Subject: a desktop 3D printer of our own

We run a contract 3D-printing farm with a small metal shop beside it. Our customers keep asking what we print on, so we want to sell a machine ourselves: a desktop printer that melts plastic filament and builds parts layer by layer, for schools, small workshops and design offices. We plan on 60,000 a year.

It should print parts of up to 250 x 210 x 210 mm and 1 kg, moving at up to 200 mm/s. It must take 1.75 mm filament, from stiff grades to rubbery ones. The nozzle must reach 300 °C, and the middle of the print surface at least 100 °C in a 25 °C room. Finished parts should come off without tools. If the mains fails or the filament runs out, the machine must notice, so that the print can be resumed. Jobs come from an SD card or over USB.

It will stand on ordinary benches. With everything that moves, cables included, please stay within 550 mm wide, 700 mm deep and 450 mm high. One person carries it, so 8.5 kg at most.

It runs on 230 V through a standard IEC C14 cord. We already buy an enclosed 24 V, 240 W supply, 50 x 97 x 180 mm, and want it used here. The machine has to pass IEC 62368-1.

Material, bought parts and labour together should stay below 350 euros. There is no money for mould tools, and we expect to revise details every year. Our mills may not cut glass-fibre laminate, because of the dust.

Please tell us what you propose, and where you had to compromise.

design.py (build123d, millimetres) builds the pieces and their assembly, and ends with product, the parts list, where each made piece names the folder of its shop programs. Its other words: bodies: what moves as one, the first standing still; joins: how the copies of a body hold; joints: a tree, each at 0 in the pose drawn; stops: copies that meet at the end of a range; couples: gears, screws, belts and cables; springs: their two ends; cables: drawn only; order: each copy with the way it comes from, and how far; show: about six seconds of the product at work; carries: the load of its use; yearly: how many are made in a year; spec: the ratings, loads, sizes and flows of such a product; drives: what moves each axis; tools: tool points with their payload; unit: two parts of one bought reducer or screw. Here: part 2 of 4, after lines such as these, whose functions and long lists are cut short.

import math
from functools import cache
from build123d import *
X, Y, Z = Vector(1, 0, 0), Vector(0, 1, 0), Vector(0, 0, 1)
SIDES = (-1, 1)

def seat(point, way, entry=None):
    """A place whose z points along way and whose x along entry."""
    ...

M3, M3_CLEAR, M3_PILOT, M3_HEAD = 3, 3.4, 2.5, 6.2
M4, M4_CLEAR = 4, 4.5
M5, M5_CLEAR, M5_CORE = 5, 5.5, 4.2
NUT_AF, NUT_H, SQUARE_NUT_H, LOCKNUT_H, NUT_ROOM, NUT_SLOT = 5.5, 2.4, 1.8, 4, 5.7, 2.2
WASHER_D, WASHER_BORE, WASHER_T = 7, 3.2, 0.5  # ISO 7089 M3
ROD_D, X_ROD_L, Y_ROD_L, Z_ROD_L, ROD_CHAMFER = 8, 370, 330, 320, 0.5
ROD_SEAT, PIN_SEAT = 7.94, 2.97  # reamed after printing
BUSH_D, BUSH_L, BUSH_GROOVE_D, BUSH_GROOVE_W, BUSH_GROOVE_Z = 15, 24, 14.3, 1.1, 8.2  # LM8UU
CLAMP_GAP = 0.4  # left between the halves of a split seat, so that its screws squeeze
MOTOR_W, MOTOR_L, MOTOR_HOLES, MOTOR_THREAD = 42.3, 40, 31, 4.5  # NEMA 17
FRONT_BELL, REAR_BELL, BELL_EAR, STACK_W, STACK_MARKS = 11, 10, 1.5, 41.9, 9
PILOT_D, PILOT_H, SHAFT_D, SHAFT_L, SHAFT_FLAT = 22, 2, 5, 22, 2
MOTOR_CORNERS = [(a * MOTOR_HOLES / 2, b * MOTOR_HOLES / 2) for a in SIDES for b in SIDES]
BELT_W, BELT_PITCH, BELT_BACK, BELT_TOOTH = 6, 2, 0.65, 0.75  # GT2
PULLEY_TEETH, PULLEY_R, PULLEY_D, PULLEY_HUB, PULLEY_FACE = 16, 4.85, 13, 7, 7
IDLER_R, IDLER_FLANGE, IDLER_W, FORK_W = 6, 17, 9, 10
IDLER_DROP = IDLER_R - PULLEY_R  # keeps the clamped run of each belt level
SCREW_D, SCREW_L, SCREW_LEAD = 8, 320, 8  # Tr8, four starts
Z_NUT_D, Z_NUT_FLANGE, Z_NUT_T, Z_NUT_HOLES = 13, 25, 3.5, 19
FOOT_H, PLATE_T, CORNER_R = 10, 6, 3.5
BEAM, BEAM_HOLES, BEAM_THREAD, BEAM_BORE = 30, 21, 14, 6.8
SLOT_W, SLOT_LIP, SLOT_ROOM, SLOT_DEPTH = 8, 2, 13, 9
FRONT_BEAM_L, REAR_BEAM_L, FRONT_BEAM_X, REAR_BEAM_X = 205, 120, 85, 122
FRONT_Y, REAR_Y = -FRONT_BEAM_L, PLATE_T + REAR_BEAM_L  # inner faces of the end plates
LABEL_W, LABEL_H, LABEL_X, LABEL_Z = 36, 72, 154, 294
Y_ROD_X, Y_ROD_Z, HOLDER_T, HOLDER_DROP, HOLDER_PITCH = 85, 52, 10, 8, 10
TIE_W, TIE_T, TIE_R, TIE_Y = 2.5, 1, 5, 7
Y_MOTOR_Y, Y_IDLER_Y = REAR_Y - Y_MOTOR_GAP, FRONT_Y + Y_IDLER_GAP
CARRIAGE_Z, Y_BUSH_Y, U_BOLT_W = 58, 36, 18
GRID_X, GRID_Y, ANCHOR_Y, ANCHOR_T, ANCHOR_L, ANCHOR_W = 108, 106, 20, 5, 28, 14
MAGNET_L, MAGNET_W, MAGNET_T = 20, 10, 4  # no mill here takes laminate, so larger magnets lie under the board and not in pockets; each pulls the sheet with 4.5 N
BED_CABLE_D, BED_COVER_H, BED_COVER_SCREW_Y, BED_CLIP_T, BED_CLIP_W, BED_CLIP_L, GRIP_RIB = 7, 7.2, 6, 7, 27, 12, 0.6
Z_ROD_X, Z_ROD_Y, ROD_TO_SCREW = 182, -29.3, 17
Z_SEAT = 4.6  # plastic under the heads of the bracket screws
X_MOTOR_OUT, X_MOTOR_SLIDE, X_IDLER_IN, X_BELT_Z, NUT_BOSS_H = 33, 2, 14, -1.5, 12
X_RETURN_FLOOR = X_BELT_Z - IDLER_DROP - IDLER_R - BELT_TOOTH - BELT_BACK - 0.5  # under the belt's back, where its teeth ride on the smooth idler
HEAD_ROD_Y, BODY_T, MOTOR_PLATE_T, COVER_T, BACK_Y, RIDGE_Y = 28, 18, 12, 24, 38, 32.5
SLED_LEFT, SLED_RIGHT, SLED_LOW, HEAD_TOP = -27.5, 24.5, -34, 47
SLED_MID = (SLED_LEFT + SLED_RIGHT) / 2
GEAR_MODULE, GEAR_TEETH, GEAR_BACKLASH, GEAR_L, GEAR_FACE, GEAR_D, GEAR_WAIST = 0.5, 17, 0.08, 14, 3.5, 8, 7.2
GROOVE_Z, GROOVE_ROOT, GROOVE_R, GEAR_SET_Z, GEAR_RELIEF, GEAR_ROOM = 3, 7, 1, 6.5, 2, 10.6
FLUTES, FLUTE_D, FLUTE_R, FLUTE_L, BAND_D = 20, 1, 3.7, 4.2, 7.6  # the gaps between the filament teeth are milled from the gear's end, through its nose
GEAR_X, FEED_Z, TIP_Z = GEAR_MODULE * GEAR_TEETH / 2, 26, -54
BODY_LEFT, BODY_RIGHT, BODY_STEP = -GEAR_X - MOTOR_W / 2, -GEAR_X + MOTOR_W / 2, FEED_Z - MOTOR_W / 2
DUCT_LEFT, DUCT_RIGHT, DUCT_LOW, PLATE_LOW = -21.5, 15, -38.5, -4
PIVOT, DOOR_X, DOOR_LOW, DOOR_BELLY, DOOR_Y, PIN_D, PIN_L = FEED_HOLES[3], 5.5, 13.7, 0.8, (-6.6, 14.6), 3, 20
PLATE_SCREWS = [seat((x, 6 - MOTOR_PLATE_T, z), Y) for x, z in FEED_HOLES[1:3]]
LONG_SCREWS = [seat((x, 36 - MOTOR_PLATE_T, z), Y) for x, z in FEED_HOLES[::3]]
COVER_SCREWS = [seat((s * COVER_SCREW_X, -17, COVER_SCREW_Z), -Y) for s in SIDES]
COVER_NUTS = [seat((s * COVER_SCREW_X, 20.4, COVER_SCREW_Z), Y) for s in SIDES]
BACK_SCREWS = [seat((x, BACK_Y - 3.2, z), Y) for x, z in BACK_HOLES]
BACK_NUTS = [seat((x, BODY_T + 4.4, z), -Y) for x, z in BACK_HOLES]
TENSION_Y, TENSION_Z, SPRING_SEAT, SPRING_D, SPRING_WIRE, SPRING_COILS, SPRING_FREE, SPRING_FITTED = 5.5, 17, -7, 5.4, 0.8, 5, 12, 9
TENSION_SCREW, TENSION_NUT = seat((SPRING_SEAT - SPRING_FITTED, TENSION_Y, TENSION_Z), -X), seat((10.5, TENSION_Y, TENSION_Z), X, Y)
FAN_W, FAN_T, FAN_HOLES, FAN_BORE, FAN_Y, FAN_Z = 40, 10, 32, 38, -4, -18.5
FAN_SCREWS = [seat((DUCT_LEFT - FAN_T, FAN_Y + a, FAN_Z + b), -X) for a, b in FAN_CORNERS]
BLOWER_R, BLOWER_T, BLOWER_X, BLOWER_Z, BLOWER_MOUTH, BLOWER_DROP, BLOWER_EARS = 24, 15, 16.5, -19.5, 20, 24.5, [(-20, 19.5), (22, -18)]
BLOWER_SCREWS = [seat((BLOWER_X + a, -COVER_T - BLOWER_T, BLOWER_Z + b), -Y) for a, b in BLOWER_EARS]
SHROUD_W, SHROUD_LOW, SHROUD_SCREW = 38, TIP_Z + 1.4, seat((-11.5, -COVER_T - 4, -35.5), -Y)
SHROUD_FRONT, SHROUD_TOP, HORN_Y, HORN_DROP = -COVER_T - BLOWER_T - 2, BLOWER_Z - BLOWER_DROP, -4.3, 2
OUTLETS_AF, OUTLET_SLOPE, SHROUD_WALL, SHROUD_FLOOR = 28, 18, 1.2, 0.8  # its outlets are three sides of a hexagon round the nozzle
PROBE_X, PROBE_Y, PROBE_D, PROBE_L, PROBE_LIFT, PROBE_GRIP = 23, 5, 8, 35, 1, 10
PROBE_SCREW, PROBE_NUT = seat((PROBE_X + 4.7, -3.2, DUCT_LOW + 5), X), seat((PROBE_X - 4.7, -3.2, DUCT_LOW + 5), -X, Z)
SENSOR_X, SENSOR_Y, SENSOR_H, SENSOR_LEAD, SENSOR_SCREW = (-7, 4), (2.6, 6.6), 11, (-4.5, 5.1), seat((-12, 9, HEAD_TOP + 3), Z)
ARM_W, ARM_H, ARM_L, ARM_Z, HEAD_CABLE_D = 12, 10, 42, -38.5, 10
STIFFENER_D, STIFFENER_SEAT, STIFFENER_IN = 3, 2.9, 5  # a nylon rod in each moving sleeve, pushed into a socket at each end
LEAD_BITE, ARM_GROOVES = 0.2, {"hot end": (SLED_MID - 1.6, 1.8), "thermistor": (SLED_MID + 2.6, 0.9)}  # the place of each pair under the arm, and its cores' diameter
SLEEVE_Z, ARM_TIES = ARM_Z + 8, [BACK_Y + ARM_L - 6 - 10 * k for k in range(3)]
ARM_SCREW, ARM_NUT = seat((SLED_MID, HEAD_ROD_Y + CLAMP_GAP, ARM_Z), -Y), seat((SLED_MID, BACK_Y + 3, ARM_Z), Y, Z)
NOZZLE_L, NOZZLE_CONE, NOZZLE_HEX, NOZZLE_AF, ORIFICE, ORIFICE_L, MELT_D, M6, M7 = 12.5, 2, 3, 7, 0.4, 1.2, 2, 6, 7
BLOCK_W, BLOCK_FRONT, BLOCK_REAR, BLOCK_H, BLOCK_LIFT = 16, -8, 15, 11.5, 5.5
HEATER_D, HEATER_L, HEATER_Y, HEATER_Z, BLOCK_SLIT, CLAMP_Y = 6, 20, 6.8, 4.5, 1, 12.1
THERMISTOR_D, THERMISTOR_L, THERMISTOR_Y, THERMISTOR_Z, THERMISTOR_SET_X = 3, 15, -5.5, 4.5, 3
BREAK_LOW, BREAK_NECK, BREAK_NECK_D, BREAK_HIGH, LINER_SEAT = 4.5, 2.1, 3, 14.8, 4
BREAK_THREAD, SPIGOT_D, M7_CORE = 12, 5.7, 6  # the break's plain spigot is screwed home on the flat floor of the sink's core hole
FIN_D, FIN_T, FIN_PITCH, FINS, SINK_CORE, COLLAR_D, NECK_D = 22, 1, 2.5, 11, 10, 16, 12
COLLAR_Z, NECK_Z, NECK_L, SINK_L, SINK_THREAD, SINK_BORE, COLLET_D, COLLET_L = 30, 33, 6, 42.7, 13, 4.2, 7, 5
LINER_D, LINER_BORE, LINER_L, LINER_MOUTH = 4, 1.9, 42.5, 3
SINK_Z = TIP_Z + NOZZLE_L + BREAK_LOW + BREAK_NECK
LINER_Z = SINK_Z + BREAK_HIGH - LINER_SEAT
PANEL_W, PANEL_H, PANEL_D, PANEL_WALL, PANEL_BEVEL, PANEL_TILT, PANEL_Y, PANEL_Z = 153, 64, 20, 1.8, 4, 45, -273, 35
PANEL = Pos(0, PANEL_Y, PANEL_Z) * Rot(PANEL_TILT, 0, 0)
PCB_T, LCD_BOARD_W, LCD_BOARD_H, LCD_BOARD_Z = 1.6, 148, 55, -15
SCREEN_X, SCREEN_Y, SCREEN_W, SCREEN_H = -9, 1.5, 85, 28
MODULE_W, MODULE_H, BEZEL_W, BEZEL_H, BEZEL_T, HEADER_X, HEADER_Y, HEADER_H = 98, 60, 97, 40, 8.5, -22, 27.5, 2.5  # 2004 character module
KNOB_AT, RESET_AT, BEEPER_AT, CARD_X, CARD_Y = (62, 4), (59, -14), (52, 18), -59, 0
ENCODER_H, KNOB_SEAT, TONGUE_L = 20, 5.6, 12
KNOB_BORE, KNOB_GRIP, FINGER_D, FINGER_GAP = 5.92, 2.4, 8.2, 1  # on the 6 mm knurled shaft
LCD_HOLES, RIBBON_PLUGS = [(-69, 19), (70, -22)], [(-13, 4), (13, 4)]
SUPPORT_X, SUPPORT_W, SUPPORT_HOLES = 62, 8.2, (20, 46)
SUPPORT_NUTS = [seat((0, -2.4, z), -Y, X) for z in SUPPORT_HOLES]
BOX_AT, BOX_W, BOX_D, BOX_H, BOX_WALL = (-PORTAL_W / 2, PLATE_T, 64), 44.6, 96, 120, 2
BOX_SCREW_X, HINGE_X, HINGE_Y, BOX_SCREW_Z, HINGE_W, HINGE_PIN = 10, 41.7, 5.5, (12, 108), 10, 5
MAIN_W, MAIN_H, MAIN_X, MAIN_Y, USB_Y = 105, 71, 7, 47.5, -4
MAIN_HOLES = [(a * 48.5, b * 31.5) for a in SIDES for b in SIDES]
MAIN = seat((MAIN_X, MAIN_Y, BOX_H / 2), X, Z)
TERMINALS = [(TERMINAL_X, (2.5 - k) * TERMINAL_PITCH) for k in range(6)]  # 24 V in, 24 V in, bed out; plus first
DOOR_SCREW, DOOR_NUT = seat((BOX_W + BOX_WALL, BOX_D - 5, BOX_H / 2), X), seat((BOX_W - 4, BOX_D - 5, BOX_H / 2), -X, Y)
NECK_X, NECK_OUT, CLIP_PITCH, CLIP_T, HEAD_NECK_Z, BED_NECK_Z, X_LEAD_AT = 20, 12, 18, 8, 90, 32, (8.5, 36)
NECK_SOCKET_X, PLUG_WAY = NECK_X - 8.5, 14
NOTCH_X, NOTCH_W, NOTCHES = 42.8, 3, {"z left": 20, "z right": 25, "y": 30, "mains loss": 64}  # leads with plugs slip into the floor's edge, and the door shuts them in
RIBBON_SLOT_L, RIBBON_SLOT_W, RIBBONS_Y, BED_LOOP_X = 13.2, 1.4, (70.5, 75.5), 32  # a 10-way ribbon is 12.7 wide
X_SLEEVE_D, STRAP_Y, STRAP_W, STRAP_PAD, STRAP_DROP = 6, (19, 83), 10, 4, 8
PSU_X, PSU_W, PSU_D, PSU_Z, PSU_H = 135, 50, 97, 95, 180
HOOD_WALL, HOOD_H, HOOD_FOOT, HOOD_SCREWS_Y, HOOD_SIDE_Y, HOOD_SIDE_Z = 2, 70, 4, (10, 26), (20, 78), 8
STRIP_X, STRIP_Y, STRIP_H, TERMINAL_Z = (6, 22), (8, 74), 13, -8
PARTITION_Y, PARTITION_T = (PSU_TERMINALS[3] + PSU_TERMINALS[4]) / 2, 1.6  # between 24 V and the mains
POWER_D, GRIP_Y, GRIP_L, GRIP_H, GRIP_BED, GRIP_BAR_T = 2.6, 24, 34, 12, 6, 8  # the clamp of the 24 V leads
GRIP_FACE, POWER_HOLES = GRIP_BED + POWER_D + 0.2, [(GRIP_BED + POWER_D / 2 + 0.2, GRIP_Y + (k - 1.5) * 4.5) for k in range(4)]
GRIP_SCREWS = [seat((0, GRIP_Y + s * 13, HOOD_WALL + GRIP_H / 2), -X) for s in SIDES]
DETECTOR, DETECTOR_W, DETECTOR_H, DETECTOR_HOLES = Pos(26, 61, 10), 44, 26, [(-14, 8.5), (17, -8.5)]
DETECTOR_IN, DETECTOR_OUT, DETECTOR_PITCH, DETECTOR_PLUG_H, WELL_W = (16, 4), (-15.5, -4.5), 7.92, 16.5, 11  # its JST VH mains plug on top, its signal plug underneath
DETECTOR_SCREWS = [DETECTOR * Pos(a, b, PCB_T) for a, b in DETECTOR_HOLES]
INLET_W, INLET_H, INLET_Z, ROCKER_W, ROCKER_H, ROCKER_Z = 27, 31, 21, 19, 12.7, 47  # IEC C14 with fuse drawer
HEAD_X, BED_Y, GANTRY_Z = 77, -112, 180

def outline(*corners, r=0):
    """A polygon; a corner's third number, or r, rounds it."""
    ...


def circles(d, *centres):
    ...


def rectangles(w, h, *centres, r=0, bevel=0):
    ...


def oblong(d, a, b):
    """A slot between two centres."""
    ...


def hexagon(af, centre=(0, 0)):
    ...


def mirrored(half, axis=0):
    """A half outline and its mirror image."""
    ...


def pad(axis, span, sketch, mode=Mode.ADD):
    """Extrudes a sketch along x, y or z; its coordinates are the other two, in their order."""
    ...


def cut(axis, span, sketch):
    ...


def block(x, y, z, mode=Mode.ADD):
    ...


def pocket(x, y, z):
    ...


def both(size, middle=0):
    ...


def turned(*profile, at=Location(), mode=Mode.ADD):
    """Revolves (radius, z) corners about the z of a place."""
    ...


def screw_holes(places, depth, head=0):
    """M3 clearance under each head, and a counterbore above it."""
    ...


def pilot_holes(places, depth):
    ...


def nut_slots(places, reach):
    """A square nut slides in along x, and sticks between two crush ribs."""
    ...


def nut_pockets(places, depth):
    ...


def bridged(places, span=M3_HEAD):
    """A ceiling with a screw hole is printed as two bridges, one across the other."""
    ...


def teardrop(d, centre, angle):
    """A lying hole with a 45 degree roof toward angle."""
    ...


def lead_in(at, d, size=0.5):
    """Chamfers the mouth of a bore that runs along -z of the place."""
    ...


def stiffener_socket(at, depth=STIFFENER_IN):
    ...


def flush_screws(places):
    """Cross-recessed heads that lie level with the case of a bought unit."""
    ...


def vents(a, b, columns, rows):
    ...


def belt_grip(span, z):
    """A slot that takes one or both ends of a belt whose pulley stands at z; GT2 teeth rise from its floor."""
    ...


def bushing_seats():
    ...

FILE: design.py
@cache
def make_x_carriage():
    belt = (HEAD_ROD_Y - BELT_W / 2 - 0.3, RIDGE_Y)
    with BuildPart() as part:
        pad("y", (BODY_T, HEAD_ROD_Y), outline((SLED_LEFT + 3, SLED_LOW), (SLED_RIGHT - 3, SLED_LOW), (SLED_RIGHT, SLED_LOW + 3), (SLED_RIGHT, HEAD_TOP - 9), (SLED_RIGHT - 9, HEAD_TOP),
                                               (SLED_LEFT + 9, HEAD_TOP), (SLED_LEFT, HEAD_TOP - 9), (SLED_LEFT, SLED_LOW + 3)))
        block((SLED_LEFT, SLED_RIGHT), (HEAD_ROD_Y, RIDGE_Y), (-11.5, 13))
        bushing_seats()
        cut("y", belt, belt_grip((SLED_LEFT, SLED_RIGHT), X_BELT_Z))
        pocket((-15.5, 16.5), belt, (-6, 6))
        pocket((SLED_LEFT, SLED_RIGHT), belt, (X_RETURN_FLOOR, -5))  # the return run passes freely
        screw_holes(LONG_SCREWS, 10, 10)
        screw_holes(COVER_SCREWS, 45)
        nut_pockets(COVER_NUTS, 6)
        screw_holes(BACK_SCREWS, 20)
        nut_pockets(BACK_NUTS, 5)
        bridged(BACK_NUTS, NUT_ROOM)
    return part.part


@cache
def make_x_carriage_back():
    w = (SLED_RIGHT - SLED_LEFT) / 2
    with BuildPart() as part:
        pad("y", (HEAD_ROD_Y + CLAMP_GAP, BACK_Y), Pos(SLED_MID, 0) * outline(*mirrored([(8, ARM_Z - ARM_H / 2), (8, SLED_LOW), (w - 3, SLED_LOW), (w, SLED_LOW + 3), (w, 28.5), (17, 28.5), (17, 33), (9, 41)])))
        pocket((SLED_LEFT, SLED_RIGHT), (HEAD_ROD_Y, RIDGE_Y + 0.5), (-11.8, 13.3))
        bushing_seats()
        screw_holes(BACK_SCREWS, 10, 4)
        screw_holes([ARM_SCREW], 10)
        stiffener_socket(seat((SLED_MID, BACK_Y, SLEEVE_Z), Y))
        pocket(both(ARM_W + 0.3, SLED_MID), (BACK_Y - 1, BACK_Y), both(ARM_H + 0.3, ARM_Z))
        bridged(BACK_SCREWS)
        bridged([seat((SLED_MID, BACK_Y - 1, ARM_Z), Y, Z)], ARM_W + 0.3)
    return part.part


@cache
def make_cable_arm():
    """Carries the sleeved bundle out through the portal's window. The hot end's leads stand proud of two grooves underneath, so that all three ties bite them."""
    end = BACK_Y + ARM_L
    with BuildPart() as part:
        pad("y", (BACK_Y - 1, end), rectangles(ARM_W, ARM_H, (SLED_MID, ARM_Z), bevel=1))
        cut("y", (BACK_Y + 8, end), circles(HEAD_CABLE_D, (SLED_MID, SLEEVE_Z)))
        for y in ARM_TIES:
            cut("z", both(ARM_H, ARM_Z), rectangles(2, 3, *[(SLED_MID + s * ARM_W / 2, y) for s in SIDES]))
        low = ARM_Z - ARM_H / 2
        for x, d in ARM_GROOVES.values():
            roof = low + d - LEAD_BITE
            cut("x", both(2 * d + 0.2, x), outline((BACK_Y + 4, low), (BACK_Y + 10, roof), (end - 4, roof), (end, roof + 2), (end, low)))
        screw_holes([ARM_SCREW], 17.5)
        nut_slots([ARM_NUT], 6)
    return part.part


def head_rooms():
    """The hollows that body, motor plate and cover share: airway, hot end seat, filament path, gear room and door pocket."""
    throat = rectangles(25.2, 25.2, (0, -20), r=4)
    loft([Plane.YZ.offset(DUCT_LEFT) * circles(FAN_BORE, (FAN_Y, FAN_Z)), Plane.YZ.offset(-13) * circles(24, (0, -20))], mode=Mode.SUBTRACT)
    cut("x", (DUCT_LEFT, DUCT_RIGHT), throat)
    cut("z", (DUCT_LOW, -20), circles(FIN_D + 1.5))
    pocket(both(BLOCK_W + 10), (BLOCK_FRONT - 4, BODY_T), (DUCT_LOW, SINK_Z + 0.9))
    collar, neck, top = COLLAR_D / 2 + 0.2, NECK_D / 2, SINK_L + 1.5
    turned((0, 20), (collar, 20), (collar, NECK_Z + 0.2), (neck, NECK_Z + 0.2), (neck, NECK_Z + NECK_L), (collar, NECK_Z + NECK_L), (collar, top), (0, top), at=Pos(0, 0, SINK_Z), mode=Mode.SUBTRACT)
    cut("z", (0, LINER_Z + LINER_L + 0.1), circles(LINER_D + 0.2))
    cut("z", (0, HEAD_TOP), circles(MELT_D + 0.2))
    door = (DOOR_Y[0] - 0.4, DOOR_Y[1] + 0.4)
    cut("y", (-MOTOR_PLATE_T, door[1]), circles(GEAR_ROOM, (-GEAR_X, FEED_Z)))
    cut("y", door, circles(GEAR_ROOM, (GEAR_X, FEED_Z), (DOOR_X + 0.3, FEED_Z - 0.7)))  # the idler gear swings out
    cut("y", door, outline((DOOR_X, DOOR_LOW - 0.8), (BODY_RIGHT, DOOR_LOW - 0.8), (BODY_RIGHT, HEAD_TOP), (DOOR_X - 0.5, HEAD_TOP), (DOOR_X - 0.5, FEED_Z), (DOOR_X, FEED_Z)))
    screw_holes(COVER_SCREWS, 40, 8)
    screw_holes(LONG_SCREWS, 36)
    pilot_holes(FAN_SCREWS, 16.6)


def head_face(low):
    return outline((DUCT_LEFT, low), (DUCT_RIGHT, low), (DUCT_RIGHT, BODY_STEP - 2), (BODY_RIGHT, BODY_STEP), (BODY_RIGHT, HEAD_TOP), (BODY_LEFT + 3, HEAD_TOP), (BODY_LEFT, HEAD_TOP - 3), (BODY_LEFT, BODY_STEP), (DUCT_LEFT, BODY_STEP))


@cache
def make_extruder_body():
    grip = (DUCT_LOW, DUCT_LOW + PROBE_GRIP)
    with BuildPart() as part:
        pad("y", (0, BODY_T), head_face(DUCT_LOW))
        head_rooms()
        pad("z", grip, outline((DUCT_RIGHT, BODY_T), (PROBE_X + 1, BODY_T), (PROBE_X + 7, BODY_T - 6), (PROBE_X + 7, 2), (PROBE_X + 4.7, 0), (PROBE_X + 4.7, -7.4), (DUCT_RIGHT + 0.4, -7.4), (DUCT_RIGHT + 0.4, 0), (DUCT_RIGHT, 0.4)))
        cut("z", grip, circles(PROBE_D, (PROBE_X, PROBE_Y)))
        pocket(both(1.2, PROBE_X), (-7.4, PROBE_Y), grip)
        screw_holes([PROBE_SCREW], 9.4)
        nut_pockets([PROBE_NUT], 3)
        pocket((DOOR_X, BODY_RIGHT), (0, DOOR_Y[1] + 0.4), (DOOR_LOW - DOOR_BELLY - 0.8, DOOR_LOW))
        cut("x", (BODY_LEFT, SPRING_SEAT), teardrop(7.1, (TENSION_Y, TENSION_Z), 180))
        cut("x", (SPRING_SEAT, DOOR_X), teardrop(4.1, (TENSION_Y, TENSION_Z - 0.3), 180))
        pocket(SENSOR_X, SENSOR_Y, (HEAD_TOP - SENSOR_H, HEAD_TOP))
        pocket(SENSOR_X, (0, SENSOR_Y[0]), both(3, HEAD_TOP - SENSOR_H / 2))
        pilot_holes([SENSOR_SCREW], 11)
    return part.part


@cache
def make_extruder_motor_plate():
    r = PILOT_D / 2 + 0.2
    with BuildPart() as part:
        pad("y", (-MOTOR_PLATE_T, 0), head_face(PLATE_LOW))
        head_rooms()
        turned((0, 0), (r, 0), (r, PILOT_H + 0.2), (r - 6, PILOT_H + 6.2), (0, PILOT_H + 6.2), at=seat((-GEAR_X, -MOTOR_PLATE_T, FEED_Z), Y), mode=Mode.SUBTRACT)
        pocket((DUCT_LEFT, DUCT_RIGHT), (-CLAMP_GAP, 0), (PLATE_LOW, BODY_STEP - 0.3))  # the cover's screws clamp the hot end's neck
        screw_holes(PLATE_SCREWS, 6, 6)
    return part.part


@cache
def make_extruder_cover():
    ear = (BLOWER_X + BLOWER_EARS[1][0], BLOWER_Z + BLOWER_EARS[1][1])
    with BuildPart() as part:
        block((DUCT_LEFT, DUCT_RIGHT), (-COVER_T, -MOTOR_PLATE_T), (DUCT_LOW, BODY_STEP - 0.3))
        block((DUCT_LEFT, DUCT_RIGHT), (-MOTOR_PLATE_T, 0), (DUCT_LOW, PLATE_LOW - 0.2))
        head_rooms()
        pad("y", (-COVER_T, 8 - COVER_T), outline((DUCT_RIGHT, DUCT_LOW), (ear[0] - 4, ear[1] - 4), (ear[0] + 4, ear[1] - 4, 3), (ear[0] + 4, ear[1] + 4, 3), (DUCT_RIGHT, DUCT_LOW + 16)))
        bridged(COVER_SCREWS)
        pilot_holes(BLOWER_SCREWS, 24)
        pilot_holes([SHROUD_SCREW], 11)
    return part.part


@cache
def make_idler_door():
    """Hangs on the upper long screw; the tension spring pulls it toward the filament."""
    gear = (GEAR_X, FEED_Z)
    with BuildPart() as part:
        pad("y", DOOR_Y, outline((DOOR_X, DOOR_LOW + 0.6), (DOOR_X + 3, DOOR_LOW), (BODY_RIGHT, DOOR_LOW), (BODY_RIGHT, HEAD_TOP - 4), (BODY_RIGHT - 3.4, HEAD_TOP - 0.6), (DOOR_X + 3.4, HEAD_TOP - 0.6), (DOOR_X, HEAD_TOP - 4)))
        pad("y", DOOR_Y, circles(7.4, gear))
        pad("y", (0.4, DOOR_Y[1]), outline((DOOR_X + 3, DOOR_LOW), (DOOR_X + 4, DOOR_LOW - DOOR_BELLY), (BODY_RIGHT, DOOR_LOW - DOOR_BELLY), (BODY_RIGHT, DOOR_LOW)))  # floor of the nut's slot
        cut("y", (-GROOVE_Z - 0.3, GEAR_L - GROOVE_Z + 0.3), circles(GEAR_ROOM, gear))
        cut("y", (DOOR_Y[1] - PIN_L, DOOR_Y[1]), circles(PIN_SEAT, gear))
        cut("y", DOOR_Y, circles(M3 + 0.3, PIVOT))
        screw_holes([TENSION_SCREW], 34)
        nut_slots([TENSION_NUT], 10)
        bridged([TENSION_NUT], NUT_ROOM)
    return part.part


@cache
def make_sensor_cover():
    with BuildPart() as part:
        pad("z", (HEAD_TOP, HEAD_TOP + 3), rectangles(28, BODY_T + MOTOR_PLATE_T, (-GEAR_X - 3, (BODY_T - MOTOR_PLATE_T) / 2), bevel=3))
        pad("z", (HEAD_TOP + 3, HEAD_TOP + 5), circles(8))
        cut("z", (HEAD_TOP, HEAD_TOP + 5), circles(MELT_D + 0.2))
        lead_in(Pos(0, 0, HEAD_TOP + 5), MELT_D + 0.2, 1.5)
        cut("z", (HEAD_TOP, HEAD_TOP + 5), oblong(3, SENSOR_LEAD, (SENSOR_LEAD[0], BODY_T)))  # the lead slips in from the rear
        screw_holes([SENSOR_SCREW], 3)
    return part.part


def horn(w, y):
    """A horn ends square to its outlet."""
    return [(w, y), (w - 6, y + 6 * math.tan(math.radians(30)))]


def over_horns(sink=0):
    top = SHROUD_TOP - sink
    return outline((-21, top), (-15, top - HORN_DROP), (0, top - HORN_DROP), (0, SHROUD_TOP + 1), (-21, SHROUD_TOP + 1))


def shroud_air():
    """Four lanes fan out from the blower's mouth to the three outlets; the roof of each points at the nozzle's tip."""
    height, w, left = (SHROUD_LOW, SHROUD_TOP - 1), SHROUD_W / 2 - SHROUD_WALL, BLOWER_X - BLOWER_R + 1
    right, front, rear = left + BLOWER_MOUTH - 2, -COVER_T - BLOWER_T + 1, -COVER_T - 1
    funnel = [Plane.XY.offset(z) * hexagon(2 * (z - TIP_Z) / math.tan(math.radians(OUTLET_SLOPE))) for z in (SHROUD_LOW, SHROUD_TOP)]
    with BuildPart() as air:
        pad("z", height, outline((left, rear - 6), (right, rear - 6), (w, rear + 2), *mirrored(horn(w, HORN_Y - 0.7)), (-w, rear + 4)))
        loft(funnel, mode=Mode.SUBTRACT)
        cut("x", both(SHROUD_W), over_horns(1))
        pad("x", (left, right), outline((front, SHROUD_TOP), (front, SHROUD_LOW + 4), (front + 4, SHROUD_LOW), (rear, SHROUD_LOW), (rear, SHROUD_TOP)))
        cut("z", (SHROUD_LOW, SHROUD_LOW + SHROUD_FLOOR), rectangles(SHROUD_W, -2 * SHROUD_FRONT) - hexagon(OUTLETS_AF + 6))
        for s in (-1, 0, 1):  # the vanes also carry the roof
            inner, knee = (Vector(0, -r).rotate(Axis.Z, 30 * s) for r in (12, 21))
            cut("z", height, oblong(SHROUD_WALL, inner, knee) + oblong(SHROUD_WALL, knee, ((left + right) / 2 + 4.2 * s, rear - 3)))
    return air.part


@cache
def make_fan_shroud():
    """Blows on the print at the nozzle's tip, from the front and from both horns."""
    air = shroud_air()
    with BuildPart() as part:
        pad("z", (SHROUD_LOW, SHROUD_TOP), outline(*mirrored([(SHROUD_W / 2, SHROUD_FRONT, 4), *horn(SHROUD_W / 2, HORN_Y)])) - hexagon(OUTLETS_AF))
        cut("x", both(SHROUD_W), over_horns())
        add(air, mode=Mode.SUBTRACT)
        pad("y", (-COVER_T - 4, -COVER_T), outline((-16, SHROUD_TOP), (-7.8, SHROUD_TOP), (-7.8, -31.4, 2), (-16, -31.4, 2)))
        screw_holes([SHROUD_SCREW], 4)
    return part.part


@cache
def make_feed_spinner():
    """Three arms on a magnet at the motor's rear shaft end show the feed turning."""
    with BuildPart() as part:
        with BuildSketch(Plane.XY.offset(3)):
            Circle(5)
            with PolarLocations(8, 3):
                Rectangle(14, 4)
            with PolarLocations(15, 3):
                RectangleRounded(4, 11, 1.5)
        extrude(amount=2)
        pad("z", (0, 3), circles(8))
        cut("z", (0, 2), circles(5.1))
    return part.part


def spur_outline():
    """Involute teeth, 20 degrees, one of them on +x."""
    pitch = GEAR_MODULE * GEAR_TEETH / 2
    base, tip, root = pitch * math.cos(math.radians(20)), pitch + GEAR_MODULE, pitch - 1.25 * GEAR_MODULE
    roll = lambda r: math.degrees(math.tan(a := math.acos(min(base / r, 1))) - a)
    half = lambda r: 90 / GEAR_TEETH - math.degrees(GEAR_BACKLASH / 2 / pitch) + roll(pitch) - roll(r)
    at = lambda r, a: (r * math.cos(math.radians(a)), r * math.sin(math.radians(a)))
    with BuildSketch() as sketch:
        with BuildLine():
            for k in range(GEAR_TEETH):
                a, step = k * 360 / GEAR_TEETH, 360 / GEAR_TEETH
                for s in SIDES:
                    Line(at(root, a + s * half(base)), at(base, a + s * half(base)))
                    ThreePointArc(*[at(r, a + s * half(r)) for r in (base, pitch + 0.1, tip)])
                Line(at(tip, a - half(tip)), at(tip, a + half(tip)))
                Line(at(root, a + half(base)), at(root, a + step - half(base)))
        make_face()
    return sketch.sketch


def feed_gear():
    """A toothed filament groove at one end, spur teeth at the other."""
    pad("z", (0, FLUTE_L), circles(BAND_D))
    pad("z", (FLUTE_L, GEAR_L - GEAR_FACE - GEAR_RELIEF), circles(GEAR_D))
    pad("z", (0, GEAR_L - GEAR_FACE), circles(GEAR_WAIST))  # the hob runs out here
    pad("z", (GEAR_L - GEAR_FACE, GEAR_L), spur_outline())
    revolve(Plane.XZ * circles(2 * GROOVE_R, (GROOVE_ROOT / 2 + GROOVE_R, GROOVE_Z)), Axis.Z, mode=Mode.SUBTRACT)
    cut("z", (0, FLUTE_L), circles(FLUTE_D, *PolarLocations(FLUTE_R, FLUTES).local_locations))
    cut("z", (0, GEAR_L), circles(SHAFT_D + 0.01))


@cache
def make_drive_gear():
    with BuildPart() as part:
        feed_gear()
        cut("x", (0, GEAR_D), circles(M3, (0, GEAR_SET_Z)))
    return part.part


@cache
def make_idler_gear():
    with BuildPart() as part:
        feed_gear()
    return part.part


@cache
def make_tension_spring():
    with BuildPart() as part:
        pad("z", (0, SPRING_FITTED), circles(SPRING_D) - circles(SPRING_D - 2 * SPRING_WIRE))
    return part.part


def sink_grooves():
    """(from, to, root diameter) of each gap between the fins."""
    return [(k * FIN_PITCH + FIN_T, (k + 1) * FIN_PITCH, SINK_CORE) for k in range(FINS + 1)]


@cache
def make_heat_sink():
    with BuildPart() as part:
        pad("z", (0, (FINS - 1) * FIN_PITCH + FIN_T), circles(FIN_D))
        pad("z", (0, SINK_L), circles(COLLAR_D))
        for low, high, root in [*sink_grooves(), (NECK_Z, NECK_Z + NECK_L, NECK_D)]:
            cut("z", (low, high), circles(FIN_D + 2) - circles(root))
        cut("z", (0, SINK_L), circles(SINK_BORE))
        cut("z", (0, SINK_THREAD), circles(M7))
        cut("z", (0, BREAK_HIGH), circles(M7_CORE))
        cut("z", (SINK_L - COLLET_L, SINK_L), circles(COLLET_D))
    return part.part


@cache
def make_heat_break():
    neck, top = BREAK_LOW + BREAK_NECK, BREAK_LOW + BREAK_NECK + BREAK_HIGH
    with BuildPart() as part:
        turned((0, 0), (M6 / 2 - 0.6, 0), (M6 / 2, 0.6), (M6 / 2, BREAK_LOW), (BREAK_NECK_D / 2, BREAK_LOW), (BREAK_NECK_D / 2, neck), (M7 / 2, neck),
               (M7 / 2, neck + BREAK_THREAD - (M7 - SPIGOT_D) / 2), (SPIGOT_D / 2, neck + BREAK_THREAD), (SPIGOT_D / 2, top), (0, top))
        cut("z", (0, top), circles(MELT_D))
        cut("z", (top - LINER_SEAT, top), circles(SINK_BORE))
    return part.part


@cache
def make_nozzle():
    shoulder = NOZZLE_CONE + NOZZLE_HEX
    with BuildPart() as part:
        turned((0, 0), (0.5, 0), (0.5 + NOZZLE_CONE * 0.8, NOZZLE_CONE), (0, NOZZLE_CONE))
        pad("z", (NOZZLE_CONE, shoulder), hexagon(NOZZLE_AF))
        turned((0, shoulder), (2.3, shoulder), (2.3, shoulder + 1.5), (M6 / 2, shoulder + 1.5), (M6 / 2, NOZZLE_L - 0.6), (M6 / 2 - 0.6, NOZZLE_L), (0, NOZZLE_L))
        turned((0, 0), (ORIFICE / 2, 0), (ORIFICE / 2, ORIFICE_L), (MELT_D / 2, ORIFICE_L + 0.48), (MELT_D / 2, NOZZLE_L), (0, NOZZLE_L), mode=Mode.SUBTRACT)
    return part.part


@cache
def make_heater_block():
    with BuildPart() as part:
        block(both(BLOCK_W), (BLOCK_FRONT, BLOCK_REAR), (0, BLOCK_H))
        cut("z", (0, BLOCK_H), circles(M6))
        cut("x", both(BLOCK_W), circles(HEATER_D, (HEATER_Y, HEATER_Z)))
        cut("x", both(BLOCK_W), circles(THERMISTOR_D + 0.1, (THERMISTOR_Y, THERMISTOR_Z)))
        pocket(both(BLOCK_W), (HEATER_Y, BLOCK_REAR), both(BLOCK_SLIT, HEATER_Z))
        cut("z", (0, HEATER_Z), circles(M3_CLEAR, (0, CLAMP_Y)))
        cut("z", (HEATER_Z, BLOCK_H), circles(M3, (0, CLAMP_Y)))
        cut("z", (0, BLOCK_H), circles(M3, (THERMISTOR_SET_X, THERMISTOR_Y)))
    return part.part


@cache
def make_liner():
    with BuildPart() as part:
        pad("z", (0, LINER_L), circles(LINER_D) - circles(LINER_BORE))
        lead_in(Pos(0, 0, LINER_L), LINER_BORE, (LINER_MOUTH - LINER_BORE) / 2)  # catches a square-cut filament
    return part.part


# ---------------------------------------------------------------- display

@cache
def make_display_cover():
    w, h, t, board = PANEL_W / 2, PANEL_H / 2, PANEL_WALL, LCD_BOARD_Z + PCB_T
    with BuildPart() as part:
        pad("z", (-PANEL_D, 0), rectangles(PANEL_W, PANEL_H, bevel=4))
        chamfer(part.edges().group_by(Axis.Z)[-1], PANEL_BEVEL)
        inside = rectangles(PANEL_W - 2 * t, PANEL_H - 2 * t, bevel=3)
        cut("z", (-PANEL_D, -5), inside)
        loft([Plane.XY.offset(-5) * inside, Plane.XY.offset(-2) * rectangles(PANEL_W - 2 * t - 6, PANEL_H - 2 * t - 6, bevel=1.2)], mode=Mode.SUBTRACT)
        cut("x", both(PANEL_W), outline((-h, -14), (-h + 14, -PANEL_D), (-h, -PANEL_D)))  # clears the table
        cut("z", (-2, 0), rectangles(SCREEN_W, SCREEN_H, (SCREEN_X, SCREEN_Y)))
        cut("z", (-2, board + HEADER_H + PCB_T + BEZEL_T), rectangles(BEZEL_W + 0.8, BEZEL_H + 0.8, (SCREEN_X, 0)))
        cut("z", (-2, 0), circles(8, KNOB_AT))
        cut("z", (-2, 0), rectangles(1, 7, *[(BEEPER_AT[0] + k * 2.4, BEEPER_AT[1] + 1) for k in range(-2, 3)]))
        # The reset key is a tongue of the face, with a stem down to the switch.
        cut("z", (-2, 0), Pos(*RESET_AT) * (hexagon(17) + rectangles(9.6, 8, (0, TONGUE_L - 4)) - hexagon(15.4) - rectangles(8, 8, (0, TONGUE_L - 4))))
        cut("z", (-2, -1), Pos(*RESET_AT) * (hexagon(17) + rectangles(9.6, 8, (0, TONGUE_L - 4))))
        pad("z", (board + 5.6, -1), circles(4, RESET_AT))
        pad("z", (board, -2), circles(7.5, *LCD_HOLES))
        cut("z", (board, -2.5), circles(M3_PILOT, *LCD_HOLES))
        pocket((-w, -w + t), both(27, CARD_Y), (-PANEL_D, LCD_BOARD_Z + 0.5))
        for s in SIDES:
            pocket(both(SUPPORT_W + 0.4, s * SUPPORT_X), (h - t, h), (-PANEL_D, board + 2.6))
    return part.part


@cache
def make_display_support():
    """Origin on the table, under the front plate's face. The board slides into two jaws."""
    side = lambda y, z, r=0: ((p := (PANEL * Pos(0, y, z)).position).Y - FRONT_Y + PLATE_T, p.Z, r)
    edge, back, face = LCD_BOARD_H / 2, LCD_BOARD_Z, LCD_BOARD_Z + PCB_T + 0.2
    jaws = [(PANEL_H / 2, back - 8), (PANEL_H / 2, face + 2, 1.5), (edge - 2, face + 2), (edge - 2, face), (edge + 0.3, face), (edge + 0.3, back), (edge - 6, back), (edge - 9, back - 4.5),
            (9 - edge, back - 4.5), (6 - edge, back), (-edge, back), (-edge, face), (2 - edge, face), (2 - edge, face + 2), (-edge - 2.2, face + 2, 1.5), (-edge - 2.2, back - 2, 1.5)]
    with BuildPart() as part:
        pad("x", both(SUPPORT_W), outline((0, FOOT_H + 3), (0, 52), (-9, 52), *[side(*c) for c in jaws], side(9 - edge, back - 9.5), (-10, FOOT_H + 3)))
        cut("x", both(SUPPORT_W), outline((-10, 20), (-10, 43), (-20, 36), (-38, 16), (-30, 14), r=1.5))
        cut("y", (-7.5, 0), circles(M3_CLEAR, *[(0, z) for z in SUPPORT_HOLES]))
        nut_slots(SUPPORT_NUTS, SUPPORT_W)
    return part.part


@cache
def make_knob():
    """Three spring fingers grip the shaft, so that it goes on and off by hand."""
    with BuildPart() as part:
        with BuildSketch():
            Circle(7)
            with PolarLocations(8, 3, start_angle=90):
                RectangleRounded(10, 3.6, 1)
        extrude(amount=9)
        chamfer(part.edges().group_by(Axis.Z)[-1], 0.6)
        with BuildSketch():
            Circle(FINGER_D / 2 + FINGER_GAP)
            Circle(FINGER_D / 2, mode=Mode.SUBTRACT)
            with PolarLocations(FINGER_D / 2 - 0.6, 3, start_angle=30):
                Rectangle(2.6, FINGER_GAP)
        extrude(amount=KNOB_SEAT, mode=Mode.SUBTRACT)
        r = KNOB_BORE / 2
        turned((0, 0), (r + 0.3, 0), (r, 0.6), (r, KNOB_GRIP), (r + 0.12, KNOB_GRIP + 0.4), (r + 0.12, KNOB_SEAT), (0, KNOB_SEAT), mode=Mode.SUBTRACT)
    return part.part


def display_board_outline():
    """A tab reaches up to the module's pin header."""
    w, h, tab = LCD_BOARD_W / 2, LCD_BOARD_H / 2, both(46, SCREEN_X + HEADER_X)
    return [(-w, -h), (w, -h), (w, h), (tab[1] + 2.4, h), (tab[1], h + 2.4), (tab[0], h + 2.4), (tab[0] - 2.4, h), (-w, h)]


@cache
def make_display_board():
    with BuildPart() as part:
        pad("z", (0, PCB_T), outline(*display_board_outline()))
        cut("z", (0, PCB_T), circles(3.2, *LCD_HOLES))
        cut("z", (0, PCB_T), rectangles(2.8, 1.5, *[(KNOB_AT[0] + 0.25, KNOB_AT[1] + s * 5.6) for s in SIDES], r=0.7))  # lugs of the encoder
        cut("z", (0, PCB_T), circles(1.6, (CARD_X + 8.85, CARD_Y + 9.5)))  # peg of the card socket
    return part.part


# ---------------------------------------------------------------- board box and supply

@cache
def make_main_board():
    with BuildPart() as part:
        pad("z", (0, PCB_T), rectangles(MAIN_W, MAIN_H))
        cut("z", (0, PCB_T), circles(3.2, *MAIN_HOLES))
    return part.part


def main_screws():
    return [MAIN * Pos(a, b, PCB_T) for a, b in MAIN_HOLES]


def main_nuts():
    return [MAIN * seat((a, b, -3), -Z) for a, b in MAIN_HOLES]


def clip_screws(z):
    return [seat((NECK_X + 4, BOX_D + NECK_OUT / 2, z + s * CLIP_PITCH / 2), X) for s in SIDES]

@cache
def make_board_box():
    t, posts = BOX_WALL, [(at.position.Y, at.position.Z) for at in main_screws()]
    with BuildPart() as part:
        pad("x", (0, BOX_W), outline((0, 0), (BOX_D - 6, 0), (BOX_D, 6), (BOX_D, BOX_H - 6), (BOX_D - 6, BOX_H), (0, BOX_H)))
        cut("x", (t, BOX_W), outline((0, t), (BOX_D - 7, t), (BOX_D - t, 7), (BOX_D - t, BOX_H - 7), (BOX_D - 7, BOX_H - t), (0, BOX_H - t)))
        block((0, BOX_SCREW_X + 6), (0, 4), (0, BOX_H))
        block((0, BOX_W), (BOX_D - 10, BOX_D), both(10, BOX_H / 2))
        pad("x", (0, MAIN_X), circles(10, *posts))
        screw_holes(main_screws(), 8)
        nut_pockets(main_nuts(), 4)
        bridged(main_nuts(), NUT_ROOM)
        for z, d in ((HEAD_NECK_Z, HEAD_CABLE_D), (BED_NECK_Z, BED_CABLE_D)):
            block((0, NECK_X), (BOX_D, BOX_D + NECK_OUT), both(CLIP_PITCH + 8, z))
            cut("y", (BOX_D - t, BOX_D + NECK_OUT), circles(d, (NECK_X, z)))
            pocket((NECK_X, BOX_W), (BOX_D - t, BOX_D), both(d, z))
            pilot_holes(clip_screws(z), 11.5)
            stiffener_socket(seat((NECK_SOCKET_X, BOX_D + NECK_OUT, z), Y), 2 * STIFFENER_IN)
        for z in BOX_SCREW_Z:  # with ways for the key through the rear wall
            cut("y", (0, 4), circles(M3_CLEAR, (BOX_SCREW_X, z)))
            cut("y", (BOX_D - 8, BOX_D), circles(6.7, (BOX_SCREW_X, z)))
            pocket((HINGE_X - 3.4, BOX_W), (BOX_D - 8, BOX_D), both(7, z))
        # The floor closes round the leads, so that no burning drops fall through.
        cut("z", (0, t), circles(POWER_D + 0.4, *[(MAIN_X + 5.5, MAIN_Y - b) for _, b in TERMINALS], *[(BED_LOOP_X, MAIN_Y - b) for _, b in TERMINALS[4:]]))
        for y in NOTCHES.values():
            pocket((NOTCH_X - 1.5, BOX_W), both(NOTCH_W, y), (0, t))
        for y in RIBBONS_Y:
            pocket((BOX_W - RIBBON_SLOT_L, BOX_W), both(RIBBON_SLOT_W, y), (0, t))
        cut("z", (BOX_H - t, BOX_H), Pos(MAIN_X, MAIN_Y - USB_Y) * outline(*mirrored([(-0.6, 9), (14.4, 9), (22.9, 0.5)], 1)))  # USB type B plug
        cut("x", (0, t), oblong(X_SLEEVE_D + 0.4, X_LEAD_AT, (X_LEAD_AT[0], X_LEAD_AT[1] + PLUG_WAY - X_SLEEVE_D)))  # passes the X motor's plug, but not the tie on its sleeve
        screw_holes([DOOR_SCREW], 12)
        nut_slots([DOOR_NUT], 6)
        bridged([DOOR_NUT], NUT_ROOM)
        cut("x", (0, t), vents(MAIN_Y, BOX_H / 2, 3, 14))
    return part.part


@cache
def make_box_door():
    span, outer = (BOX_SCREW_Z[0] + HINGE_W / 2 + 0.3, BOX_SCREW_Z[1] - HINGE_W / 2 - 0.3), BOX_W + BOX_WALL
    edge, barrel = HINGE_W + 2.4, 2 * (outer - HINGE_X)
    with BuildPart() as part:
        pad("x", (BOX_W, outer), outline((edge, 0), (BOX_D - 6, 0), (BOX_D, 6), (BOX_D, BOX_H - 6), (BOX_D - 6, BOX_H), (edge, BOX_H)))
        pad("z", span, rectangles(barrel, barrel, (HINGE_X, HINGE_Y), bevel=3.2))
        block((HINGE_X + 0.6, outer), (HINGE_Y, edge), span)
        for end, way in zip(span, (1, -1)):
            cut("z", (end, end + way * 6), circles(HINGE_PIN + 0.5, (HINGE_X, HINGE_Y)))
        screw_holes([DOOR_SCREW], BOX_WALL)
        cut("x", (BOX_W, outer), vents(BOX_D / 2 + 1, BOX_H / 2 - 8, 3, 13))
    return part.part


@cache
def make_door_hinge():
    """Origin on the portal at its screw."""
    with BuildPart() as part:
        pad("y", (0, HINGE_W), rectangles(HINGE_W, HINGE_W))
        turned((0, 0), (HINGE_PIN / 2, 0), (HINGE_PIN / 2, 4.5), (HINGE_PIN / 2 - 0.7, 5.2), (0, 5.2), at=Pos(0, HINGE_Y, HINGE_W / 2))
        screw_holes([seat((0, Z_SEAT, 0), Y)], Z_SEAT, HINGE_W)
    return part.part


def cable_clip(d):
    """Origin on the bundle's axis."""
    with BuildPart() as part:
        pad("y", both(NECK_OUT - 0.4), outline(*mirrored([(0, CLIP_PITCH / 2 + 4), (4, CLIP_PITCH / 2 + 4), (4, CLIP_PITCH / 2 - 3), (CLIP_T - 0.5, 3.5)], 1)))
        cut("y", both(NECK_OUT), circles(d - 2 * GRIP_RIB))
        for s in SIDES:  # leaves a rib that bites the sleeve
            turned((0, 0.6), (d / 2 - GRIP_RIB, 0.6), (d / 2, 0.6 + GRIP_RIB), (d / 2, NECK_OUT), (0, NECK_OUT), at=seat((0, 0, 0), Y * s), mode=Mode.SUBTRACT)
        cut("x", (0, 4), circles(M3_CLEAR, *[(0, s * CLIP_PITCH / 2) for s in SIDES]))
    return part.part


@cache
def make_head_cable_clip():
    return cable_clip(HEAD_CABLE_D)


@cache
def make_heater_cable_clip():
    return cable_clip(BED_CABLE_D)


@cache
def make_cable_strap():
    """Holds the leads up where they cross under a rear extrusion; origin on the portal's front, under the slot."""
    (a, b), low = STRAP_Y, -STRAP_DROP
    with BuildPart() as part:
        pad("x", both(STRAP_W), outline((a - 5, 0), (a - 5, -STRAP_PAD), (a + 4, -STRAP_PAD), (a + 4, low, 1), (b - 4, low, 1), (b - 4, -STRAP_PAD), (b + 5, -STRAP_PAD), (b + 5, 0)))
        pocket(both(STRAP_W), (a + 6, b - 6), (low + 2.4, 0))
        cut("z", (-STRAP_PAD, 0), circles(M3_CLEAR, *[(0, y) for y in STRAP_Y]))
    return part.part


@cache
def make_supply_cover():
    """Shuts the mains in, in a chamber of its own. Origin under the supply's inner front corner, on top of the extrusion."""
    t, seat_z, slot = HOOD_WALL, PSU_Z - FOOT_H - BEAM, REAR_BEAM_X - PSU_X
    with BuildPart() as part:
        block((0, PSU_W + t), (0, PSU_D + t + 0.2), (0, HOOD_H))
        pocket((t, PSU_W), (t, PSU_D + 0.2), (t, seat_z))
        pocket((0, PSU_W), (0, PSU_D + 0.2), (seat_z, HOOD_H))
        block((slot - 8, 0), (0, PSU_D + t + 0.2), (0, HOOD_FOOT))
        cut("z", (0, HOOD_FOOT), circles(M3_CLEAR, *[(slot, y) for y in HOOD_SCREWS_Y]))
        cut("x", (PSU_W, PSU_W + t), circles(M3_CLEAR, *[(y, seat_z + HOOD_SIDE_Z) for y in HOOD_SIDE_Y]))
        cut("y", (PSU_D, PSU_D + t + 1), rectangles(INLET_W + 0.2, INLET_H + 0.2, (PSU_W / 2, INLET_Z)))
        cut("y", (PSU_D, PSU_D + t + 1), rectangles(ROCKER_W + 0.2, ROCKER_H + 0.2, (PSU_W / 2, ROCKER_Z)))
        strip = rectangles(STRIP_X[1] - STRIP_X[0] + 0.6, 2 * STRIP_H + 0.6, (sum(STRIP_X) / 2, seat_z))
        pad("y", both(PARTITION_T, PARTITION_Y), rectangles(PSU_W, seat_z, (PSU_W / 2, seat_z / 2)) - strip)
        # Each 24 V lead fills a hole of its own, under the clamp.
        pad("z", (t, t + GRIP_H), Pos(0, GRIP_Y) * outline(*mirrored([(t, GRIP_L / 2), (GRIP_FACE, GRIP_L / 2), (GRIP_FACE, 9), (GRIP_BED, 9)], 1)))
        cut("z", (0, t), circles(POWER_D + 0.4, *POWER_HOLES))
        screw_holes(GRIP_SCREWS, GRIP_FACE)
        # The detector board shuts the top of a well, in which its signal plug is reached from below.
        well, level = tuple((DETECTOR * Pos(*DETECTOR_OUT)).position)[:2], DETECTOR.position.Z
        pad("z", (t, level), rectangles(WELL_W + 3.2, WELL_W + 3.2, well) + circles(7.5, *[(at.position.X, at.position.Y) for at in DETECTOR_SCREWS]))
        cut("z", (0, level), rectangles(WELL_W, WELL_W, well))
        pilot_holes(DETECTOR_SCREWS, 10.6)
    return part.part


@cache
def make_lead_clamp():
    """Its rib squeezes the four 24 V leads against the wall of the supply cover."""
    with BuildPart() as part:
        block((GRIP_FACE, GRIP_FACE + GRIP_BAR_T), both(GRIP_L, GRIP_Y), (HOOD_WALL, HOOD_WALL + GRIP_H))
        pad("y", both(17.4, GRIP_Y), Pos(GRIP_FACE, HOOD_WALL + GRIP_H / 2) * outline(*mirrored([(0, 2.2), (-0.8, 1.4)], 1)))
        pilot_holes(GRIP_SCREWS, GRIP_FACE + GRIP_BAR_T)
    return part.part


@cache
def make_mains_detector():
    """An optocoupler tells the controller that the mains is there."""
    with BuildPart() as part:
        pad("z", (0, PCB_T), rectangles(DETECTOR_W, DETECTOR_H))
        cut("z", (0, PCB_T), circles(3.2, *DETECTOR_HOLES))
    return part.part


# ---------------------------------------------------------------- bought parts

def socket_screw(d, length, head_d, head_h, key, button=False):
    with BuildPart() as part:
        crown = [(head_d / 2, 0.15 * head_h), (0.45 * head_d, 0.4 * head_h), (0.2 * head_d + 0.3, head_h)] if button else [(head_d / 2, 0.9 * head_h), (0.45 * head_d, head_h)]
        turned((0, -length), (0.38 * d, -length), (d / 2, 0.12 * d - length), (d / 2, 0), (head_d / 2, 0), *crown, (0, head_h))
        cut("z", (0.45 * head_h, head_h), hexagon(key))
    return part.part


@cache
def make_m3_screw(length):
    return socket_screw(M3, length, 5.5, 3, 2.5)


@cache
def make_m3_button(length):
    return socket_screw(M3, length, 5.7, 1.65, 2, True)


@cache
def make_m4_button(length):
    return socket_screw(M4, length, 7.6, 2.2, 2.5, True)


@cache
def make_m5_button(length):
    return socket_screw(M5, length, 9.5, 2.75, 3, True)


@cache
def make_countersunk_screw(length):
    with BuildPart() as part:
        turned((0, -length), (1.2, -length), (M3 / 2, 0.3 - length), (M3 / 2, -1.86), (3.36, 0), (0, 0))
        cut("z", (-1.3, 0), hexagon(2))
    return part.part


@cache
def make_set_screw(length):
    with BuildPart() as part:
        turned((0, -length), (1.15, -length), (M3 / 2, 0.35 - length), (M3 / 2, 0), (0, 0))
        cut("z", (-1.1, 0), hexagon(1.5))
    return part.part


@cache
def make_nut(height=NUT_H):
    with BuildPart() as part:
        pad("z", (0, NUT_H), hexagon(NUT_AF))
        if height > NUT_H:
            turned((0, NUT_H), (2.6, NUT_H), (2.2, height), (0, height))
        cut("z", (0, height), circles(M3))
    return part.part


@cache
def make_washer():
    with BuildPart() as part:
        pad("z", (0, WASHER_T), circles(WASHER_D) - circles(WASHER_BORE))
    return part.part


@cache
def make_square_nut():
    with BuildPart() as part:
        pad("z", (0, SQUARE_NUT_H), rectangles(NUT_AF, NUT_AF) - circles(M3))
    return part.part


@cache
def make_slot_nut():
    with BuildPart() as part:
        pad("z", (-3.5, 0), rectangles(SLOT_ROOM - 1, 12, bevel=1) - circles(M3))
    return part.part


@cache
def make_dowel(length):
    with BuildPart() as part:
        pad("z", (0, length), circles(PIN_D))
        chamfer(part.edges().filter_by(GeomType.CIRCLE), 0.3)
    return part.part


@cache
def make_foot():
    with BuildPart() as part:
        loft([Plane.XY.offset(-FOOT_H) * rectangles(18, 18, r=4), rectangles(24, 24, r=4)])
        block(both(SLOT_W + 0.3), both(8), (0, SLOT_LIP))
        block(both(SLOT_ROOM), both(8), (SLOT_LIP, SLOT_LIP + 3))
    return part.part


@cache
def make_label():
    with BuildPart() as part:
        pad("z", (0, 0.15), rectangles(LABEL_W, LABEL_H, r=1))
    return part.part


@cache
def make_bushing():
    with BuildPart() as part:
        pad("z", both(BUSH_L), circles(BUSH_D) - circles(ROD_D + 0.04))
        for s in SIDES:
            cut("z", both(BUSH_GROOVE_W, s * BUSH_GROOVE_Z), circles(BUSH_D + 1) - circles(BUSH_GROOVE_D))
    return part.part


@cache
def make_u_bolt():
    top = CARRIAGE_Z + PLATE_T + LOCKNUT_H + 0.5 - Y_ROD_Z
    with BuildPart() as part:
        revolve(circles(M3, (U_BOLT_W / 2, 0)), Axis.Y, 180)
        pad("z", (0, top), circles(M3, *[(s * U_BOLT_W / 2, 0) for s in SIDES]))
    return part.part


def round_tie(r):
    with BuildPart() as part:
        pad("y", both(TIE_W), circles(2 * (r + TIE_T)) - circles(2 * r))
        block((r + 0.2, r + 4.5), both(TIE_W), (0.6, 4))
    return part.part


@cache
def make_cable_tie():
    return round_tie(TIE_R)


@cache
def make_stop_tie():
    """Drawn tight on the X motor's sleeve inside the box, it takes the pull off the plug."""
    return round_tie(X_SLEEVE_D / 2)


@cache
def make_sleeve_tie():
    """Drawn tight round the cable arm, the sleeve on it and the leads under it."""
    top = SLEEVE_Z - ARM_Z + HEAD_CABLE_D / 2 - GRIP_RIB
    loop = lambda grow: outline(*mirrored([(ARM_W / 2 - 1 + grow, -ARM_H / 2 - grow, 0.1 + grow), (ARM_W / 2 - 1 + grow, top + grow, 4.5 + grow)]))
    with BuildPart() as part:
        pad("y", both(TIE_W), loop(TIE_T) - loop(0))
        block(both(4), both(TIE_W), (top + 0.3, top + 3.6))
    return part.part


@cache
def make_stepper():
    """End bells on an eight-pole laminated stack; face at z = 0, leads toward -y."""
    stack = (REAR_BELL - MOTOR_L, -FRONT_BELL)
    with BuildPart() as part:
        pad("z", (-MOTOR_L, 0), rectangles(MOTOR_W, MOTOR_W, bevel=4))
        chamfer(part.edges().group_by(Axis.Z)[0], 0.6)
        cut("z", stack, rectangles(MOTOR_W + 2, MOTOR_W + 2) - rectangles(STACK_W, STACK_W) - circles(14, *[(a * 1.25, b * 1.25) for a, b in MOTOR_CORNERS]))  # the bells' ears reach over the stack's corners
        cut("z", (stack[0] + BELL_EAR, stack[1] - BELL_EAR), rectangles(MOTOR_W + 2, MOTOR_W + 2) - rectangles(STACK_W, STACK_W, bevel=6.3))
        marks = [(0, sum(stack) / 2 + 2 * (k - STACK_MARKS // 2)) for k in range(STACK_MARKS)]  # where the laminations interlock
        for axis in "xy":
            for s in SIDES:
                cut(axis, (s * (STACK_W / 2 - 0.4), s * MOTOR_W), rectangles(1, 0.6, *marks))
        pad("z", (0, PILOT_H), circles(PILOT_D))
        with BuildSketch(Plane.XY.offset(stack[0])):
            Circle(17)
            with PolarLocations(14, 8):
                Rectangle(10, 6, mode=Mode.SUBTRACT)
            Circle(11.2)
        extrude(amount=stack[1] - stack[0], mode=Mode.SUBTRACT)
        cut("z", (-MOTOR_L, PILOT_H), circles(SHAFT_D + 0.06))
        cut("z", (0.5, PILOT_H), circles(16))
        cut("z", (-MOTOR_L, 2 - MOTOR_L), circles(9))
        cut("z", (-MOTOR_THREAD - 0.5, 0), circles(M3, *MOTOR_CORNERS))
        flush_screws([seat((a, b, -MOTOR_L), -Z) for a, b in MOTOR_CORNERS])
        block(both(9), (-MOTOR_W / 2 - 1.5, -MOTOR_W / 2), (2 - MOTOR_L, 7 - MOTOR_L))
    return part.part


def rotor_core():
    """Two toothed cups on a magnet."""
    for span, d in (((10.2 - MOTOR_L, -21.5), 22), ((-21.5, -19.5), 19), ((-19.5, -11.2), 22)):
        pad("z", span, circles(d))


@cache
def make_rotor():
    with BuildPart() as part:
        pad("z", (-MOTOR_L, SHAFT_L), circles(SHAFT_D))
        chamfer(part.edges().group_by(Axis.Z)[-1], 0.4)
        pocket((SHAFT_FLAT, SHAFT_D), both(SHAFT_D), (4, SHAFT_L))
        rotor_core()
    return part.part


@cache
def make_leadscrew():
    with BuildPart() as part:
        pad("z", (1, SCREW_L), circles(SCREW_D))
        chamfer(part.edges().group_by(Axis.Z)[-1], 1)
        pad("z", (2 - MOTOR_L, 1), circles(SHAFT_D))
        rotor_core()
    return part.part


@cache
def make_z_nut():
    with BuildPart() as part:
        pad("z", (0, Z_NUT_T), circles(Z_NUT_FLANGE))
        pad("z", (-10, 0), circles(Z_NUT_D))
        cut("z", (-10, Z_NUT_T), circles(SCREW_D + 0.1))
        cut("z", (0, Z_NUT_T), circles(M3_CLEAR, *[(s * Z_NUT_HOLES / 2, 0) for s in SIDES]))
    return part.part


@cache
def make_pulley():
    top = PULLEY_HUB + PULLEY_FACE
    with BuildPart() as part:
        with BuildSketch(Plane.XY.offset(PULLEY_HUB)):
            Circle(PULLEY_R)
            with PolarLocations(PULLEY_R - 0.17, PULLEY_TEETH):
                Circle(0.58, mode=Mode.SUBTRACT)
        extrude(amount=PULLEY_FACE)
        pad("z", (0, PULLEY_HUB), circles(PULLEY_D))
        pad("z", (top, top + 1.2), circles(PULLEY_D))
        cut("z", (0, top + 1.2), circles(SHAFT_D + 0.01))
        for axis in "xy":
            cut(axis, (0, PULLEY_D), circles(M3, (0, PULLEY_HUB / 2)))
    return part.part


@cache
def make_idler_wheel():
    with BuildPart() as part:
        turned(*mirrored([(2.65, IDLER_W / 2), (IDLER_FLANGE / 2, IDLER_W / 2), (IDLER_FLANGE / 2, 3.7), (IDLER_R, 3.4)], 1))
        cut("z", both(4.1), circles(7.1))
    return part.part


@cache
def make_idler_hub():
    with BuildPart() as part:
        pad("z", both(FORK_W - 0.2), circles(5.2))
        pad("z", both(4), circles(7))
        cut("z", both(FORK_W), circles(M3))
    return part.part


def belt(span, grip):
    """In the xz plane, from the pulley at the origin to the idler at x = span; one tooth stands at x = grip."""
    idler, slope = Vector(span, -IDLER_DROP), -2 * math.degrees(math.atan(IDLER_DROP / span))
    down = Vector(0, -1).rotate(Axis.Z, slope)
    tooth = [(-0.6, 0), (-0.35, BELT_TOOTH), (0.35, BELT_TOOTH), (0.6, 0)]
    toothed = [(k * BELT_PITCH + grip % BELT_PITCH + x, PULLEY_R - h) for k in range(2, int(span / BELT_PITCH) - 2) for x, h in tooth]

    def loop(grow, run):
        a, b = PULLEY_R + grow, IDLER_R + grow
        with BuildLine() as line:
            Polyline((0, a), *run, idler + Y * b)
            ThreePointArc(idler + Y * b, idler + X * b, idler + down * b)
            Polyline(idler + down * b, *[Vector(x, -y).rotate(Axis.Z, slope) for x, y in reversed(run)], down * a)
            ThreePointArc(down * a, (-a, 0), (0, a))
        return Wire(line.edges())

    with BuildPart() as part:
        pad("y", both(BELT_W), Face(loop(BELT_BACK, []), [loop(0, toothed)]))
    return part.part


@cache
def make_x_belt():
    return belt(2 * Z_ROD_X + X_MOTOR_OUT - X_IDLER_IN, Z_ROD_X + X_MOTOR_OUT + HEAD_X + SLED_LEFT)


@cache
def make_y_belt():
    return belt(Y_MOTOR_Y - Y_IDLER_Y, Y_MOTOR_Y - BED_Y - ANCHOR_L / 2)


@cache
def make_bed_magnet():
    with BuildPart() as part:
        block(both(MAGNET_W), both(MAGNET_L), (0, MAGNET_T))
    return part.part


@cache
def make_bed_thermistor():
    with BuildPart() as part:
        block(both(4), both(10), (-1, 0))
    return part.part
